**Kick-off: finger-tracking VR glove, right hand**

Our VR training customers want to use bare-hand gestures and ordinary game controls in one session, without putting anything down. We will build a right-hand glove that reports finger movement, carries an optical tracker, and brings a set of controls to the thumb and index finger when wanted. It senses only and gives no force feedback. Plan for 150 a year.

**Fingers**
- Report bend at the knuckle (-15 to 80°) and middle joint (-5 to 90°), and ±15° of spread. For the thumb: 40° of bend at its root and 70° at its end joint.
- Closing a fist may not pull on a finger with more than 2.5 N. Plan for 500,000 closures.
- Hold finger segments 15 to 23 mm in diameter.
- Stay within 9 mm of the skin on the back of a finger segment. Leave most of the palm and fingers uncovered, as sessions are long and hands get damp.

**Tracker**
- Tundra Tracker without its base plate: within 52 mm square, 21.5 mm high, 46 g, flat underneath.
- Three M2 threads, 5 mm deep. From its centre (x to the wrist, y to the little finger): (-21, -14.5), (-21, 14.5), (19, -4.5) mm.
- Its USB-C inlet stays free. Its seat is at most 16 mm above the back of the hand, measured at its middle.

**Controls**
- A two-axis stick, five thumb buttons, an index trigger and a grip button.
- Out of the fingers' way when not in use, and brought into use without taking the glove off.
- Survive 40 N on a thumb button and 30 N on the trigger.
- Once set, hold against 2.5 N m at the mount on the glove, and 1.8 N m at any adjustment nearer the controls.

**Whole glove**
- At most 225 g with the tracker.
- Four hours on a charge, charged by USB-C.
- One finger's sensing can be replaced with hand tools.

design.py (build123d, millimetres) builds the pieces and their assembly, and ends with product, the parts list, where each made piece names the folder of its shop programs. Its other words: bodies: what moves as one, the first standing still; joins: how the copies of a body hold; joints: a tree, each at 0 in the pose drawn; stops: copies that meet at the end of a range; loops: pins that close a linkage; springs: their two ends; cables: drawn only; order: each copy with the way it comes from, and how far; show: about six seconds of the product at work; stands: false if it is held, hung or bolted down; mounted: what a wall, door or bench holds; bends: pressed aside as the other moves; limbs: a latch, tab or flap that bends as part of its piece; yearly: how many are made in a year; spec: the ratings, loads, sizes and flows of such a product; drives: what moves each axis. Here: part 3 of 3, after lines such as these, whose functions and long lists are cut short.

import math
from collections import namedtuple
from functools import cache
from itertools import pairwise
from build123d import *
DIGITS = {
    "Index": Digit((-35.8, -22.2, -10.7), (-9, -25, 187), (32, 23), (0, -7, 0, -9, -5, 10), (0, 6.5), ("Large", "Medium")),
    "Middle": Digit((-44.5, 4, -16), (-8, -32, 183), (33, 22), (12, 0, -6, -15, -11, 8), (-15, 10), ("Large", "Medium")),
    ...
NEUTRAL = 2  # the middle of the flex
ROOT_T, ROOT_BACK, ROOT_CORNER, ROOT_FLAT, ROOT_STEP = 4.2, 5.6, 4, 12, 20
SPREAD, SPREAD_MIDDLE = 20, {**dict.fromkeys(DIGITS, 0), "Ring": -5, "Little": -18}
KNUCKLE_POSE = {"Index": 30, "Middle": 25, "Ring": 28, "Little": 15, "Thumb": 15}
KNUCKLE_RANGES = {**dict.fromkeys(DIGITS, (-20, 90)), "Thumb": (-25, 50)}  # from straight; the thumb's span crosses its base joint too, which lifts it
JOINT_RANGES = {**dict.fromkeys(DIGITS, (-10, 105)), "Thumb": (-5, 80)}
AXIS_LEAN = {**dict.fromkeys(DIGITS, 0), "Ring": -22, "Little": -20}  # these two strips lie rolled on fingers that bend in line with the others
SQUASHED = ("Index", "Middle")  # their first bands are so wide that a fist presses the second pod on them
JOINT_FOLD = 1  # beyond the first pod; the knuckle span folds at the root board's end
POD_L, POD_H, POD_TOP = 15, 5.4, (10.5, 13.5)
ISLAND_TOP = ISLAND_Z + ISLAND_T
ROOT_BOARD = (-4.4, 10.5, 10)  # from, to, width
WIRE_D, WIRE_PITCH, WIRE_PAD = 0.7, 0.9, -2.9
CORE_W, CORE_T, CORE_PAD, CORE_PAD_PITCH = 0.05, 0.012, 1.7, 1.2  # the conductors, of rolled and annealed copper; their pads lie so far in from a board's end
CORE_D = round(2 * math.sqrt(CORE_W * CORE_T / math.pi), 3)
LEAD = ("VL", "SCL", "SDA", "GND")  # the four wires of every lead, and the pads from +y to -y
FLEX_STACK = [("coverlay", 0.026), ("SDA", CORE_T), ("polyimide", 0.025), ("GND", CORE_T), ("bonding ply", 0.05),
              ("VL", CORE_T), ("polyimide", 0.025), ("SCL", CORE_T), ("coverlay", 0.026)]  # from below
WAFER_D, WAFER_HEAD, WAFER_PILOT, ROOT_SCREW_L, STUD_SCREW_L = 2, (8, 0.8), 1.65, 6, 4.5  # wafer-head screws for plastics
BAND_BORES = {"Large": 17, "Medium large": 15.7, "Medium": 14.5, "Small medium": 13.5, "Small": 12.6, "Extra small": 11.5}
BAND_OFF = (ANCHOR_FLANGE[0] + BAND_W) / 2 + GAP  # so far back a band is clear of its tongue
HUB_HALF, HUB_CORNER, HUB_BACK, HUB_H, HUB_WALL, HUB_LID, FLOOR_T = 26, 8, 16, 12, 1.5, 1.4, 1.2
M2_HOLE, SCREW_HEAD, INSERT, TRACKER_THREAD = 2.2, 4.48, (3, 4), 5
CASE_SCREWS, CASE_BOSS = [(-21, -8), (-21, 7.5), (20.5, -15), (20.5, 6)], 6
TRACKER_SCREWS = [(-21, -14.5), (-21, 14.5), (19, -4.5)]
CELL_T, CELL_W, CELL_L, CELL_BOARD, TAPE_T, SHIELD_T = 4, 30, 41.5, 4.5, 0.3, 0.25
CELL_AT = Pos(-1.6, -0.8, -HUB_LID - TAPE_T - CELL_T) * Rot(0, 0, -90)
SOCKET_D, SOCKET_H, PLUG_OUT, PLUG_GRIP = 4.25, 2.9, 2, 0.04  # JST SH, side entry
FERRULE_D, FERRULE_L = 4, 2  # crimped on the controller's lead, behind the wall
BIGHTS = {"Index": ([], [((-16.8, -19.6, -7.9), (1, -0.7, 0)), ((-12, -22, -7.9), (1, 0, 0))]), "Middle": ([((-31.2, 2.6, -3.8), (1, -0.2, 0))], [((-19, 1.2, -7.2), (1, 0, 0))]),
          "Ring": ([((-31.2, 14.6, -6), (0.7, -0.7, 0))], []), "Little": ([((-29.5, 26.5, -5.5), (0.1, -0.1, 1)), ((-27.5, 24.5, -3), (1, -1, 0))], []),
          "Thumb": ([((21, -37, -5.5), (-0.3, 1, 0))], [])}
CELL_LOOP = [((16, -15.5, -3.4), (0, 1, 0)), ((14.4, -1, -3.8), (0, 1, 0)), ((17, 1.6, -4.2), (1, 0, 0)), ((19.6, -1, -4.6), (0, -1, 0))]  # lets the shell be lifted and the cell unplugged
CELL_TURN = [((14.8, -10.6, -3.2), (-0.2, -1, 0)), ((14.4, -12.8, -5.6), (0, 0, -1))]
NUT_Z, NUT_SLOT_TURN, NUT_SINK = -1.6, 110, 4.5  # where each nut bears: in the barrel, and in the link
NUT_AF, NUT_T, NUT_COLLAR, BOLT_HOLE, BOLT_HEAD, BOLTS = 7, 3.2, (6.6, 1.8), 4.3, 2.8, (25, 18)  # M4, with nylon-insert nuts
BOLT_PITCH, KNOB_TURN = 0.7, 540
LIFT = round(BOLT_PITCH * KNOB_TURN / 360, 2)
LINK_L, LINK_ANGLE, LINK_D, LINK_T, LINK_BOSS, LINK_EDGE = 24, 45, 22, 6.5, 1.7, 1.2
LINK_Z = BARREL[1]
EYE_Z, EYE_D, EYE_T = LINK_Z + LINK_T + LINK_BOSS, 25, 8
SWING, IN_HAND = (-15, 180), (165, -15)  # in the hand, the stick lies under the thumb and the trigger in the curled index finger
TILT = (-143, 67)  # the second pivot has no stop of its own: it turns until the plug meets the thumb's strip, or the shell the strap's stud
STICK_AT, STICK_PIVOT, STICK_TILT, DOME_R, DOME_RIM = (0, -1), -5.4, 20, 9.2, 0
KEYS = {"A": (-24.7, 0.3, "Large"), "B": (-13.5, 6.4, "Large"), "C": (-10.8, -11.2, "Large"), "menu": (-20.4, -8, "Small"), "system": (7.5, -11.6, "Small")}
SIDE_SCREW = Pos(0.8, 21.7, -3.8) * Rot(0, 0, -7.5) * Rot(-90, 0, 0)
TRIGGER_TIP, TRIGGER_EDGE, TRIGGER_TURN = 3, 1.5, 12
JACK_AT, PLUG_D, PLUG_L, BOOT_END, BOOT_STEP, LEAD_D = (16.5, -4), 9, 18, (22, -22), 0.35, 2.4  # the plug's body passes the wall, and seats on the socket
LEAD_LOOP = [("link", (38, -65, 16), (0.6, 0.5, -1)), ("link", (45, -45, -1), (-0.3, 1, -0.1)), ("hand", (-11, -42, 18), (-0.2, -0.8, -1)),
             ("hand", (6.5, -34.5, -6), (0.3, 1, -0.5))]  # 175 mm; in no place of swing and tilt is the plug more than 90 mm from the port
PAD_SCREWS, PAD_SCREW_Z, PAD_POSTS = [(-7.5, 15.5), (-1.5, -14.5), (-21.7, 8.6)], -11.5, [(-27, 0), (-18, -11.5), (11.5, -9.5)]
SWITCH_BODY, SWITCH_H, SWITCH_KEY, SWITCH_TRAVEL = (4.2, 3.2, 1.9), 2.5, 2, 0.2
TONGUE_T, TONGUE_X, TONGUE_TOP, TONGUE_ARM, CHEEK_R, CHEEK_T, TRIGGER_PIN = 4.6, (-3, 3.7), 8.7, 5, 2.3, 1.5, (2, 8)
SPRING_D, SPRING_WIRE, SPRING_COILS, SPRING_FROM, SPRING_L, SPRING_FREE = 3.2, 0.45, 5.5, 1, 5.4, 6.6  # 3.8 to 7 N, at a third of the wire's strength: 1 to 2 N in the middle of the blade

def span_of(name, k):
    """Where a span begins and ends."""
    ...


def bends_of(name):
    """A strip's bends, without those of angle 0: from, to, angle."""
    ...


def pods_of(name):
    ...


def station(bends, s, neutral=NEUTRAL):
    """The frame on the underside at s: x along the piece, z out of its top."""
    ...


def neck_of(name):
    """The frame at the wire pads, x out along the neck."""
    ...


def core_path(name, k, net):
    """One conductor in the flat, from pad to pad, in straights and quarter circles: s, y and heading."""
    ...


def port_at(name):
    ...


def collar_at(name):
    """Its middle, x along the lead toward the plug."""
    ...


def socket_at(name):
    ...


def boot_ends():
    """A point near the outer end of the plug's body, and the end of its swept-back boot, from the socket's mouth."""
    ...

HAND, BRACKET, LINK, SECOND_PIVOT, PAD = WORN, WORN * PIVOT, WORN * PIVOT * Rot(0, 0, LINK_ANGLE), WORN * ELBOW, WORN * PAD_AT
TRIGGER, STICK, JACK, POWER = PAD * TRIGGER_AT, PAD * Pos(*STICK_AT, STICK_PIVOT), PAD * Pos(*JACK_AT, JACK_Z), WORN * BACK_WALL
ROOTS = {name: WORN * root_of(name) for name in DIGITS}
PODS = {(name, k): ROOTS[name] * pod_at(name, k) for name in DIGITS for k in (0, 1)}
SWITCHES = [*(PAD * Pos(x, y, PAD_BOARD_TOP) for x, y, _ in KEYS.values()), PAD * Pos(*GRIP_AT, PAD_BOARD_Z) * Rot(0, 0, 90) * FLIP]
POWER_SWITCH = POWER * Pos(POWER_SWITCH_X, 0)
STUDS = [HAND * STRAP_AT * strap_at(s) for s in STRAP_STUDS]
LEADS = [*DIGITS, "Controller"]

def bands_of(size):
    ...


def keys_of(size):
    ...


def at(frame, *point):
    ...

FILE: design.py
def way(frame, *direction):
    return [round(v, 5) for v in ((frame * Pos(*direction)).position - frame.position).normalized()]


def copies(piece, count):
    return [f"{piece}-{n + 1}" for n in range(count)]


def made(piece, material, finish, **more):
    return {piece: {"folder": piece.lower().replace(" ", "_"), "material": material, "finish": finish, **more}}


def bought(piece, name, material, finish, grams, **more):
    return {piece: {"bought": name, "material": material, "finish": finish, "grams": grams, **more}}


def wafer_screw(piece, length, grams):
    return bought(piece, f"wafer-head screw for plastics {WAFER_D} x {length}, head {WAFER_HEAD[0]}, hexagon socket", "stainless steel", "blackened steel", grams,
                  threads=[{"male": True, "d": WAFER_D, "pitch": -0.6, "from": [0, 0, 0], "to": [0, 0, -length]}])


def put(items, frame, direction, travel):
    return {"put": [items] if isinstance(items, str) else items, "from": way(frame, *direction), "travel": travel}


def joint(name, kind, on, moves, frame, axis, span, **more):
    return {"name": name, "type": kind, "on": on, "moves": moves, "at": at(frame, 0, 0, 0), "axis": way(frame, *axis), "range": span, **more}


UP, DOWN = (0, 0, 1), (0, 0, -1)
BEIGE, PALE, BLACK, GREY, DARK = "#d2bb9f plastic", "#dcd6e2 plastic", "#1d1c20 plastic", "#7f7c8e plastic", "#45424c plastic"
CELL_NAME = "lithium polymer pouch cell 403040, 3.7 V, 450 mAh, with protection board and 10k thermistor"
SWITCH_NAME, SIDE_SWITCH_NAME = "tactile switch 4.2 x 3.2 x 2.5, surface mount, 1.6 N, 12 V 50 mA", "side-push tactile switch 3.5 x 2.9, surface mount, 1.6 N, 12 V 50 mA"
STICK_NAME = "low thumbstick module, two 10k potentiometers, spring centred, through-hole pins and four frame legs, 3.3 V"

pieces = {
    **made("Hub shell", "PA12", BLACK), **made("Hub floor", "PA12", BLACK), **made("Power button", "PA12", BLACK),
    **made("Base", "PA12", PALE), **made("Knuckle pad", "resin", PALE), **made("Thrust washer", "PTFE", "white plastic"),
    **made("Palm strap", "rubber", PALE),  # polyurethane of 90 Shore A, which a 5 N press on a button stretches by 3 mm
    **made("Strap stud", "acetal (POM)", BLACK), **made("Tip sensor board", "FR4", "green"),
    **made("Main board", "FR4", "green"), **made("Sensor board", "FR4", "green"), **made("Root board", "FR4", "green"), **made("Controller board", "FR4", "green"),
    **made("Root anchor", "PA12", BLACK), **made("Band anchor", "PA12", BLACK), **made("Pod cap", "PA12", BLACK),
    **made("Link", "PA12", BLACK), **made("Wing knob", "PA12", BLACK),
    **made("Controller shell", "resin", GREY), **made("Stick cap", "resin", GREY), **made("Trigger", "resin", GREY),
    **made("Controller cover", "resin", GREY),
    **made("Large button", "resin", DARK), **made("Small button", "resin", DARK), **made("Grip button", "resin", BLACK),
    **made("Trigger spring", "stainless steel 304", "stainless steel"),
    **bought("Tracker", "Tundra Tracker, optical tracker with its own sealed-in supply, USB-C charging inlet and radio, less its base plate", "plastic housing with electronics", "#141218 plastic", 46,
             threads=[{"male": False, "d": 2, "pitch": 0.4, "from": [x, y, 0], "to": [x, y, TRACKER_THREAD]} for x, y in TRACKER_SCREWS]),
    **bought("Cell", CELL_NAME, "foil pouch, lithium polymer", "silver foil", 9.6), **bought("Cell guard", CELL_NAME, "circuit board under polyimide tape", "yellow tape", 0.75),
    **bought("Cell tape", "double-sided foam tape 25 x 30 x 0.3", "foam", "white plastic", 0.1),
    **bought("Cell shield", "self-adhesive polycarbonate insulator 30 x 41.5 x 0.25", "PC", "black plastic", 0.4),
    **bought("Lead ferrule", "crimp ring 4 x 2 for a 2.4 mm lead", "brass", "brass", 0.13),
    **bought("Lead collar", "insulated crimp band 4.8 x 2.6 x 1.5 for a flat four-wire lead", "PA6 over brass", "white plastic", 0.05),

    **wafer_screw("Root screw", ROOT_SCREW_L, 0.42), **wafer_screw("Stud screw", STUD_SCREW_L, 0.39),
    **bought("Lead socket", "JST SM04B-SRSS-TB socket, 4 ways, 1 A", "PA6", "white plastic", 0.12), **bought("Lead plug", "JST SHR-04V-S keyed plug, 4 ways, 1 A", "PA6", "white plastic", 0.06),
    **bought("Cell socket", "JST SM03B-SRSS-TB socket, 3 ways, 1 A", "PA6", "white plastic", 0.1), **bought("Cell plug", "JST SHR-03V-S keyed plug, 3 ways, 1 A", "PA6", "white plastic", 0.05),
    **bought("Power switch", SIDE_SWITCH_NAME, "PA6", "black plastic", 0.03), **bought("Power switch key", SIDE_SWITCH_NAME, "PA6", "white plastic", 0.005),
    **bought("Switch", SWITCH_NAME, "PA6", "black plastic", 0.06), **bought("Switch key", SWITCH_NAME, "PA6", "white plastic", 0.01),
    **bought("Stick body", STICK_NAME, "PA6", "black plastic", 1.8), **bought("Stick yoke", STICK_NAME, "acetal (POM)", "white plastic", 0.05),
    **bought("Stick lever", STICK_NAME, "PC", "white plastic", 0.1),
    **bought("Jack", "PJ-320D socket, 3.5 mm, four poles, 0.5 A", "PA6", "black plastic", 0.6),
    **bought("Angled plug", "angled 3.5 mm four-pole plug with moulded boot, 0.5 A", "PVC over brass", "#141218 plastic", 3.5),
    "Insert": {"bought": "INSERT M2x4"}, "Case screw": {"bought": "ISO10642 M2x8"}, "Tracker screw": {"bought": "ISO7045 M2x5"},
    "Pivot nut": {"bought": "ISO10511 M4", "finish": "blackened steel"}, "Washer": {"bought": "ISO7089 M4"},
    **bought("Disc spring", "disc spring DIN 2093 A, 8 x 4.2 x 0.4, 210 N", "spring steel", "blackened steel", 0.11),
    "Swing bolt": {"bought": f"ISO4017 M4x{BOLTS[0]}"}, "Tilt bolt": {"bought": f"ISO4017 M4x{BOLTS[1]}"},
    "Trigger pin": {"bought": "ISO2338 2x8"}, "Trigger magnet": {"bought": "MAGNET 3x2"},
    "Cover screw": {"bought": "TAPPING 2.2x9.5"}, "Side screw": {"bought": "TAPPING 2.2x6.5", "finish": "stainless steel"},
}
for size in BAND_BORES:
    pieces |= made(f"{size} band", "silicone", PALE)  # of 50 Shore A

bodies = {"hand": ["Hub shell-1"]}
joins, joints, stops, limbs, loops, yielding, finger_groups = [], [], [], [], [], [], []
FINGERS = [name.lower() for name in DIGITS if name != "Thumb"]

# The fingers' axes are the wearer's own, about 12 mm under the skin, whose root swivels in the base.
# The skin is one moulding, bonded to all three anchors
for n, name in enumerate(DIGITS):
    low, bends, root, strip = name.lower(), bends_of(name), ROOTS[name], f"{name} strip-1"
    anchor, board, screw = (f"{piece}-{n + 1}" for piece in ("Root anchor", "Root board", "Root screw"))
    flexes, beds = ([f"{name} knuckle {piece}-1", f"{name} joint {piece}-1"] for piece in ("flex", "bed"))
    pieces |= made(f"{name} strip", "silicone", BEIGE)  # of Shore 00-20, 55 kPa at twice its length, as are its beds
    bodies[f"{low} root"] = [anchor, board, screw]
    joins += [[board, anchor, "glue"], [flexes[0], board, "glue"]]  # each flex's tab is glued on, and its plated holes are soldered
    steps = [{"put": [anchor]}, put(board, root, UP, 10)]
    ends = [SPREAD_MIDDLE[name] - SPREAD, SPREAD_MIDDLE[name] + SPREAD]
    fanned = {f"{other} spread": SPREAD_MIDDLE[other.title()] + (SPREAD if k < n else -SPREAD) for k, other in enumerate(FINGERS) if k != n and low in FINGERS}  # the other fingers make room
    opened = {f"{other.lower()} spread": SPREAD_MIDDLE[other] for other in list(DIGITS)[n:len(FINGERS)] if SPREAD_MIDDLE[name]}
    joints.append(joint(f"{low} spread", "hinge", "hand", f"{low} root", root, UP, ends, holds_by="hand", after=fanned))  # it swivels freely, and only the wearer's finger holds it where it is
    stops += [{"joint": f"{low} spread", "at": end, "between": [anchor, f"Knuckle pad-{n + 1}"]} for end in ends]
    parent, hinges = f"{low} root", (ROOT_BOARD[1], pods_of(name)[0] + POD_L / 2 + JOINT_FOLD)
    for k, (axis, body) in enumerate((("knuckle", f"{low} first link"), ("end joint" if name == "Thumb" else "middle joint", f"{low} second link"))):
        pod, size = PODS[name, k], DIGITS[name].bands[k]
        holder, cap = (f"{piece}-{2 * n + k + 1}" for piece in ("Band anchor", "Pod cap"))
        sensor = f"{('Sensor board', 'Tip sensor board')[k]}-{n + 1}"
        band = f"{size} band-{bands_of(size).index((name, k)) + 1}"
        pieces |= made(flexes[k][:-2], "PET", "#b4652a plastic", flexible=True) | made(beds[k][:-2], "silicone", BEIGE)
        bodies[body] = [flexes[k], holder, sensor, cap, band] + [strip, *beds] * (k == 0)
        joins += [[sensor, holder, "glue"], [cap, sensor, "glue"], [flexes[k], sensor, "glue"], [strip, beds[k], "overmould"], [band, holder, "snap"]]
        joins += [[strip, holder, "overmould"], [flexes[1], sensor, "glue"]] * (k == 0)
        chord = (station(bends, span_of(name, k)[1]).position - station(bends, span_of(name, k)[0]).position).normalized()
        steps += [put(flexes[k], root if k == 0 else PODS[name, 0], UP, 10), put(beds[k], root, Vector(0, 1, 0).cross(chord), 10), put(sensor, pod, DOWN, 5), put(holder, pod, DOWN, 5), put(cap, pod, UP, 8)]
        hinge = station(bends, hinges[k]) * Pos(0, 0, NEUTRAL) * Rot(0 if k else AXIS_LEAN[name], 0, 0)
        span = [end + sum(DIGITS[name].bends[3:]) for end in JOINT_RANGES[name]] if k else [end - KNUCKLE_POSE[name] for end in KNUCKLE_RANGES[name]]
        joints.append(joint(f"{low} {axis}", "hinge", parent, body, root * hinge, (0, 1, 0), span, flexes=flexes[k], after=opened))
        box = [[-20, -20, -20], [ROOT_FLAT, 20, 20]] if k == 0 else [[hinge.position.X, -20, -60], [120, 20, 30]]
        skin = f"{low} {('root', 'tip')[k]} skin"
        limbs.append({"name": skin, "of": strip, "box": box, "with": beds[1:] * k, "at": at(root * hinge, 0, 0, 0), "axis": way(root * hinge, 0, (-1, 1)[k], 0), "range": span, "after": opened})
        held = (root, pod)[k]
        loops.append({"between": [skin, (parent, body)[k]], "at": at(held, 0, 0, (3.5, 4.5)[k]), "axis": way(held, *UP)})
        parent = body
    first, second = (bodies[f"{low} {link} link"] for link in ("first", "second"))
    if name in SQUASHED:  # a fist squashes the soft band
        yielding += [[first[4], second[1]], [first[4], f"{low} tip skin"]]
    if AXIS_LEAN[name]:
        yielding += [[flexes[0], f"{low} root skin"], [beds[0], f"{low} root skin"]]
    steps += [put(strip, root, UP, 30)]  # it is moulded round the circuit
    steps += [{"put": [link[4]], "path": [[BAND_OFF * v for v in way(PODS[name, k], -1, 0, 0)], [6 * v for v in way(PODS[name, k], *DOWN)]]} for k, link in enumerate((first, second))]
    finger_groups.append({"group": low, "steps": steps})

# Bracket and controller. Under its disc spring's 210 N a pivot's teeth hold 3.7 N m; the spring takes up the nylon's creep, and the nut's insert keeps the knob from turning.
bodies["swing knob"], bodies["tilt knob"] = ["Swing bolt-1", "Wing knob-1"], ["Tilt bolt-1", "Wing knob-2"]
bodies["link"] = ["Link-1", "Pivot nut-2", "Washer-1", "Disc spring-1"]
bodies["controller"] = ["Controller shell-1", "Controller cover-1", "Controller board-1", "Stick body-1", "Trigger pin-1", "Trigger spring-1", "Jack-1", "Angled plug-1", "Side screw-1",
                        "Washer-2", "Disc spring-2", *copies("Cover screw", len(PAD_SCREWS)), *copies("Switch", len(SWITCHES))]
bodies["stick yoke"], bodies["stick"] = ["Stick yoke-1"], ["Stick lever-1", "Stick cap-1"]
bodies["trigger"], bodies["power button"] = ["Trigger-1", "Trigger magnet-1"], ["Power button-1", "Power switch key-1"]
LOOSE = {"swing knob": KNOB_TURN, "tilt knob": KNOB_TURN, "swing.slide": LIFT, "tilt.slide": LIFT}
MAKE_WAY = {**{f"{finger} spread": SPREAD_MIDDLE[finger.title()] - SPREAD for finger in FINGERS}, "thumb knuckle": KNUCKLE_RANGES["Thumb"][0] - KNUCKLE_POSE["Thumb"],
            "thumb end joint": -20, "thumb spread": SPREAD}  # the fingers lean away and the thumb lifts, to let the controller in between them
joints += [joint("swing knob", "screw", "hand", "swing knob", BRACKET * Pos(0, 0, NUT_Z), UP, [0, KNOB_TURN], pitch=BOLT_PITCH),
           joint("swing", "turn-slide", "hand", "link", BRACKET * Pos(0, 0, LINK_Z + LINK_T / 2), UP, {"slide": [0, LIFT], "turn": list(SWING)},
                 holds_by=["Link-1", "Hub shell-1"], after={**LOOSE, "tilt.turn": IN_HAND[1], **MAKE_WAY}),
           joint("tilt knob", "screw", "link", "tilt knob", SECOND_PIVOT * Pos(0, 0, LINK_Z + NUT_SINK), UP, [0, KNOB_TURN], pitch=BOLT_PITCH),
           joint("tilt", "turn-slide", "link", "controller", SECOND_PIVOT * Pos(0, 0, EYE_Z + EYE_T / 2), UP, {"slide": [0, LIFT], "turn": list(TILT)},
                 holds_by=["Controller shell-1", "Link-1"], after={"tilt knob": KNOB_TURN, "tilt.slide": LIFT}),
           # The stick's own spring centres it, and no friction holds it
           joint("stick y", "hinge", "controller", "stick yoke", STICK, (1, 0, 0), [-STICK_TILT, STICK_TILT], holds_by=["Stick yoke-1", "Stick body-1"]),
           joint("stick x", "hinge", "stick yoke", "stick", STICK, (0, 1, 0), [-STICK_TILT, STICK_TILT], holds_by=["Stick lever-1", "Stick yoke-1"]),
           joint("trigger", "hinge", "controller", "trigger", TRIGGER, DOWN, [0, TRIGGER_TURN]),
           joint("power", "slide", "hand", "power button", POWER_SWITCH * Pos(0, 0, 0.7), (-1, 0, 0), [0, SWITCH_TRAVEL])]
buttons = [f"{size} button-{keys_of(size).index(key) + 1}" for key, (_, _, size) in KEYS.items()] + ["Grip button-1"]
for n, key in enumerate([*KEYS, "grip"]):
    bodies[f"{key} button"] = [buttons[n], f"Switch key-{n + 1}"]
    joints.append(joint(f"press {key}", "slide", "controller", f"{key} button", SWITCHES[n] * Pos(0, 0, SWITCH_H), DOWN, [0, SWITCH_TRAVEL]))
    joins.append([f"Switch-{n + 1}", "Controller board-1", "solder"])
for n in range(len(LEADS)):
    joins += [[f"Lead socket-{n + 1}", "Main board-1", "solder"], [f"Lead plug-{n + 1}", f"Lead socket-{n + 1}", "press"]]  # every plug is held by its contacts, and pulls out by hand
joins += [*([insert, "Hub shell-1", "press"] for insert in copies("Insert", len(CASE_SCREWS))),  # melted in
          *([pad, "Base-1", "glue"] for pad in copies("Knuckle pad", len(DIGITS))),  # with epoxy, clocked in a jig
          ["Cell socket-1", "Main board-1", "solder"], ["Cell plug-1", "Cell socket-1", "press"], ["Power switch-1", "Main board-1", "solder"],
          ["Cell tape-1", "Hub shell-1", "glue"], ["Cell-1", "Cell tape-1", "glue"], ["Cell shield-1", "Cell-1", "glue"],
          ["Wing knob-1", "Swing bolt-1", "glue"], ["Wing knob-2", "Tilt bolt-1", "glue"],
          ["Stick body-1", "Controller board-1", "solder"], ["Jack-1", "Controller board-1", "solder"], ["Angled plug-1", "Jack-1", "press"],
          ["Stick cap-1", "Stick lever-1", "glue"], ["Pivot nut-2", "Link-1", "glue"], ["Trigger pin-1", "Controller cover-1", "glue"], ["Trigger magnet-1", "Trigger-1", "glue"]]

order = [
    {"put": ["Base-1"]}, *[put(f"Knuckle pad-{n + 1}", root, UP, 4) for n, root in enumerate(ROOTS.values())],
    *[step for n, (root, group) in enumerate(zip(ROOTS.values(), finger_groups))
      for step in (group, put(f"Thrust washer-{n + 1}", root, UP, 3), put(f"@{group['group']}", root, UP, 5), put(f"Root screw-{n + 1}", root, DOWN, 8))],
    put("Hub floor-1", HAND, UP, 15),
    {"group": "main board", "steps": [
        {"put": ["Main board-1"]}, put([*copies("Lead socket", len(LEADS)), "Cell socket-1"], HAND, UP, 5), put(["Power switch-1", "Power switch key-1"], HAND, UP, 5)]},
    put("@main board", HAND, UP, 15), *[put(f"Lead plug-{n + 1}", HAND * socket_at(name), (1, 0, 0), 4) for n, name in enumerate(LEADS)],
    put(["Lead ferrule-1", *copies("Lead collar", len(DIGITS))], HAND, UP, 8),
    {"group": "hub", "steps": [
        {"put": ["Hub shell-1"]}, put(copies("Insert", len(CASE_SCREWS)), HAND, DOWN, 10), put("Tracker-1", HAND, UP, 10), put(copies("Tracker screw", len(TRACKER_SCREWS)), HAND, DOWN, 18),
        {"put": ["Power button-1"], "path": [[3 * v for v in way(POWER, -1, 0, 0)], [10 * v for v in way(HAND, *DOWN)]]},
        put("Cell tape-1", HAND, DOWN, 15), put(["Cell-1", "Cell guard-1"], HAND, DOWN, 15), put("Cell shield-1", HAND, DOWN, 15),
        put("Pivot nut-1", BRACKET * Rot(0, 0, NUT_SLOT_TURN), (-1, 0, 0), 15)]},
    {"put": ["Cell plug-1"], "path": [[3.5 * v for v in way(HAND * socket_at("Cell"), 1, 0, 0)], [15 * v for v in way(HAND, *UP)]]}, put("@hub", HAND, UP, 20),
    put(copies("Case screw", len(CASE_SCREWS)), HAND, DOWN, 10),
    {"put": ["Palm strap-1"], "in_place": "wound"},  # it is limp, and only laid round the palm
    *[step for n, stud in enumerate(STUDS) for step in (put(f"Strap stud-{n + 1}", stud, UP, 6), put(f"Stud screw-{n + 1}", stud, DOWN, 5))],
    {"group": "controller board", "steps": [
        {"put": ["Controller board-1"]}, put(["Stick body-1", "Stick yoke-1", "Stick lever-1"], PAD, UP, 5),
        *[put([f"Switch-{n + 1}", f"Switch key-{n + 1}"], place, UP, 5) for n, place in enumerate(SWITCHES)], put("Jack-1", PAD, DOWN, 5), put("Stick cap-1", PAD, UP, 8)]},
    {"group": "cover", "steps": [
        {"put": ["Trigger-1"]}, put("Trigger magnet-1", TRIGGER, (-1, 0, 0), 3), put("Trigger spring-1", TRIGGER, (1, 0, 0), 3), put("Controller cover-1", PAD, UP, 15),
        put("Trigger pin-1", TRIGGER, UP, 9), put("Grip button-1", PAD, UP, 12)]},
    {"group": "controller", "steps": [
        {"put": ["Controller shell-1"]}, *[put(button, PAD, DOWN, 18) for button in buttons[:-1]], put("@controller board", PAD, DOWN, 28), put("@cover", PAD, DOWN, 18),
        put(copies("Cover screw", len(PAD_SCREWS)), PAD, DOWN, 14), put("Side screw-1", PAD * SIDE_SCREW, UP, 7),
        put("Link-1", BRACKET, DOWN, 7), put("Pivot nut-2", BRACKET, DOWN, 8),
        put("Washer-2", BRACKET, UP, 4), put("Disc spring-2", BRACKET, UP, 4), put("Tilt bolt-1", BRACKET, UP, 20), put("Wing knob-2", BRACKET, UP, 5)]},
    put("@controller", BRACKET, UP, 8), put("Washer-1", BRACKET, UP, 4), put("Disc spring-1", BRACKET, UP, 4), put("Swing bolt-1", BRACKET, UP, 27), put("Wing knob-1", BRACKET, UP, 5),
    put("Angled plug-1", JACK, (1, 0, 0), 22),
]

# Supply. Cell, 3.7 V 450 mAh, protected: three leads (plus, minus, thermistor) to the main board. USB-C, 5 V: to the charger, 0.2 A.
# 3.3 V, 0.25 A, from the main board's regulator: radio module (the power button wakes it), bus switch and hand sensor.
# Lead rail, 3.3 V, which the module switches on over 1.4 ms, behind a 0.1 A resettable fuse: ten pod sensors of 1 mA and the controller, 10 mA.
# Each digit has one channel of the bus switch and four wires (plus, clock, data, minus): hub, root board, first pod (address 0x68), second pod (0x69).
# The controller has the sixth channel and a four-core lead; its own chip reads the stick, the trigger's Hall sensor and the six buttons.
# The tracker is a sealed unit, charged through its own USB-C inlet, which is free as it is built in.
# Nothing is driven, so there is no stop button.
RED_WIRE, BLACK_WIRE, YELLOW_WIRE = "#c8281e plastic", "#202020 plastic", "#e8c81e plastic"
WIRE_COLOURS = (RED_WIRE, YELLOW_WIRE, "#1f9d6b plastic", BLACK_WIRE)
AHEAD, BACK = (1, 0, 0), (-1, 0, 0)


def through(body, frame, point, direction):
    return [body, at(frame, *point), way(frame, *direction)]


def into_plug(name, across):
    return through("hand", HAND * socket_at(name), (PLUG_OUT, across, SOCKET_H / 2), BACK)


def beside(points, offset, across=None):
    """One wire of a flat bundle that runs through these places of the hand frame."""
    return [through("hand", HAND, Vector(point) + (across or Vector(UP).cross(Vector(heading))).normalized() * offset, heading) for point, heading in points]


def root_wire(name, n):
    """From its hole in the root board, out of the neck, in a bight to the hub's wall, and through its collar to its plug."""
    side, body, (angle, neck) = n - 1.5, f"{name.lower()} root", DIGITS[name].neck
    height, outward, across = ISLAND_TOP + WIRE_D / 2 + 0.1, ROOTS[name] * neck_of(name), side * WIRE_PITCH
    pad = ROOTS[name] * Pos(WIRE_PAD, -across) * Rot(0, 0, 180 + angle)
    outside, inside = (beside(points, across) for points in BIGHTS[name])
    return [through(body, pad, (0, 0, height), AHEAD), *(through(body, outward, (x, across, height), AHEAD) for x in (neck / 2, neck)), *outside,
            through("hand", HAND * port_at(name), (-HUB_WALL / 2, -across, 0), BACK), through("hand", HAND * collar_at(name), (0, across, 0), AHEAD), *inside, into_plug(name, -side)]


def cell_wire(side):
    return [through("hand", HAND * CELL_AT, (CELL_L / 2 - CELL_BOARD / 2 + side, CELL_W / 2 - 0.75, CELL_T / 2), (0, 1, 0)),
            *beside(CELL_LOOP, side * WIRE_PITCH, Vector(UP)), *beside(CELL_TURN, side * WIRE_PITCH, Vector(AHEAD)), into_plug("Cell", side)]


def flex_wire(name, k, net):
    """One etched conductor at its depth in the flex, from a board's pad round every slot of the meander to the next board's."""
    bends, body = bends_of(name), [f"{name.lower()} {part}" for part in ("root", "first link", "second link")]
    under = sum(thickness for _, thickness in FLEX_STACK[:FLEX_STACK.index((net, CORE_T))])
    on = lambda s, y, heading, body, lift: through(body, ROOTS[name] * station(bends, s), (0, y, ISLAND_TOP + lift + CORE_T / 2), (*heading, 0))
    start, *between, end = core_path(name, k, net)
    return [on(*start, body[k], 0), *(on(*point, body[k + 1], under) for point in between), on(*end, body[k + 1], 0)]


boot, boot_tip = boot_ends()
pad_port = HAND * port_at("Controller")
cables = [
    *({"d": WIRE_D, "finish": colour, "through": root_wire(name, n)} for name in DIGITS for n, colour in enumerate(WIRE_COLOURS)),
    *({"d": CORE_D, "finish": "copper", "through": flex_wire(name, k, net)} for name, k in PODS for net in LEAD),
    *({"d": WIRE_D, "finish": colour, "through": cell_wire(side)} for side, colour in zip((-1, 0, 1), (RED_WIRE, BLACK_WIRE, YELLOW_WIRE))),
    {"d": LEAD_D, "finish": "black rubber", "through": [through("controller", JACK, boot_tip, boot_tip - boot), *(through(body, HAND, point, heading) for body, point, heading in LEAD_LOOP),
                                                        through("hand", pad_port, (0, 0, 0), BACK), through("hand", pad_port, (-HUB_WALL - FERRULE_L, 0, 0), BACK)]},
    *({"d": WIRE_D, "finish": colour, "through": [through("hand", pad_port, (-HUB_WALL - FERRULE_L, (1.5 - n) / 2, 0), BACK), into_plug("Controller", 1.5 - n)]} for n, colour in enumerate(WIRE_COLOURS)),
]


def hand_pose(knuckle=0, middle=0, thumb=0, spread=(0, 0, 0, 0, 0)):
    return {**{f"{finger} knuckle": knuckle for finger in FINGERS}, **{f"{finger} middle joint": middle for finger in FINGERS},
            "thumb knuckle": thumb / 2, "thumb end joint": thumb, **{f"{name.lower()} spread": angle for name, angle in zip(DIGITS, spread)}}


ASIDE = {**hand_pose(-12, -8), **MAKE_WAY}
AT_WORK = {**ASIDE, "index spread": 4, "index knuckle": -44, "thumb spread": -2, "thumb knuckle": -33, "thumb end joint": 30}

product = {
    "name": "Finger-tracking VR glove, right hand",
    "yearly": 150,
    "pieces": pieces,
    "bodies": bodies,
    "joins": joins,
    "joints": joints,
    "limbs": limbs,
    "loops": loops,
    "bends": [*yielding, ["Palm strap-1", "Large band-1"]],
    "stops": [*stops, *({"joint": "swing.turn", "at": end, "between": ["Link-1", "Hub shell-1"]} for end in SWING),
              {"joint": "tilt.turn", "at": TILT[0], "between": ["Angled plug-1", "Thumb strip-1"]}, {"joint": "tilt.turn", "at": TILT[1], "between": ["Controller shell-1", "Strap stud-1"]},
              {"joint": "trigger", "at": 0, "between": ["Trigger-1", "Controller cover-1"]}, {"joint": "trigger", "at": TRIGGER_TURN, "between": ["Trigger-1", "Controller shell-1"]}],
    "springs": [{"copy": "Trigger spring-1", "from": ["trigger", at(TRIGGER, SPRING_FROM, TONGUE_ARM, 0)], "to": ["controller", at(TRIGGER, SPRING_FROM + SPRING_L, TONGUE_ARM, 0)]}],
    "drives": [],  # the wearer moves every axis
    "cables": cables,
    "order": order,
    "show": [{"move": hand_pose(24, 38, 24, (8, 4, -9, -32, 14)), "seconds": 1.2},
             {"move": {**ASIDE, **LOOSE}, "seconds": 1.3},
             {"move": {**ASIDE, "swing.turn": IN_HAND[0], "tilt.turn": IN_HAND[1]}, "seconds": 1.6},
             {"move": {**ASIDE, **dict.fromkeys(LOOSE, 0), "index knuckle": -44, "index middle joint": 66}, "seconds": 0.8},
             {"move": {**AT_WORK, "index middle joint": 70}, "seconds": 0.6},
             {"move": {**AT_WORK, "index middle joint": 80, "trigger": TRIGGER_TURN, "stick x": -12, "stick y": 12}, "seconds": 0.7}],
    "stands": False,
    "mounted": ["Base-1"],  # strapped on the wearer's hand
    "spec": {"grams": 200, "volts": 3.7, "watts": 0.25, "run_hours": 4,
             "loads": [{"joint": "trigger", "newtons": 30}, {"joint": "press A", "newtons": 40}, {"joint": "swing.turn", "newton_metres": 2.5}, {"joint": "tilt.turn", "newton_metres": 1.8}]},  # a finger's and a thumb's full force
}
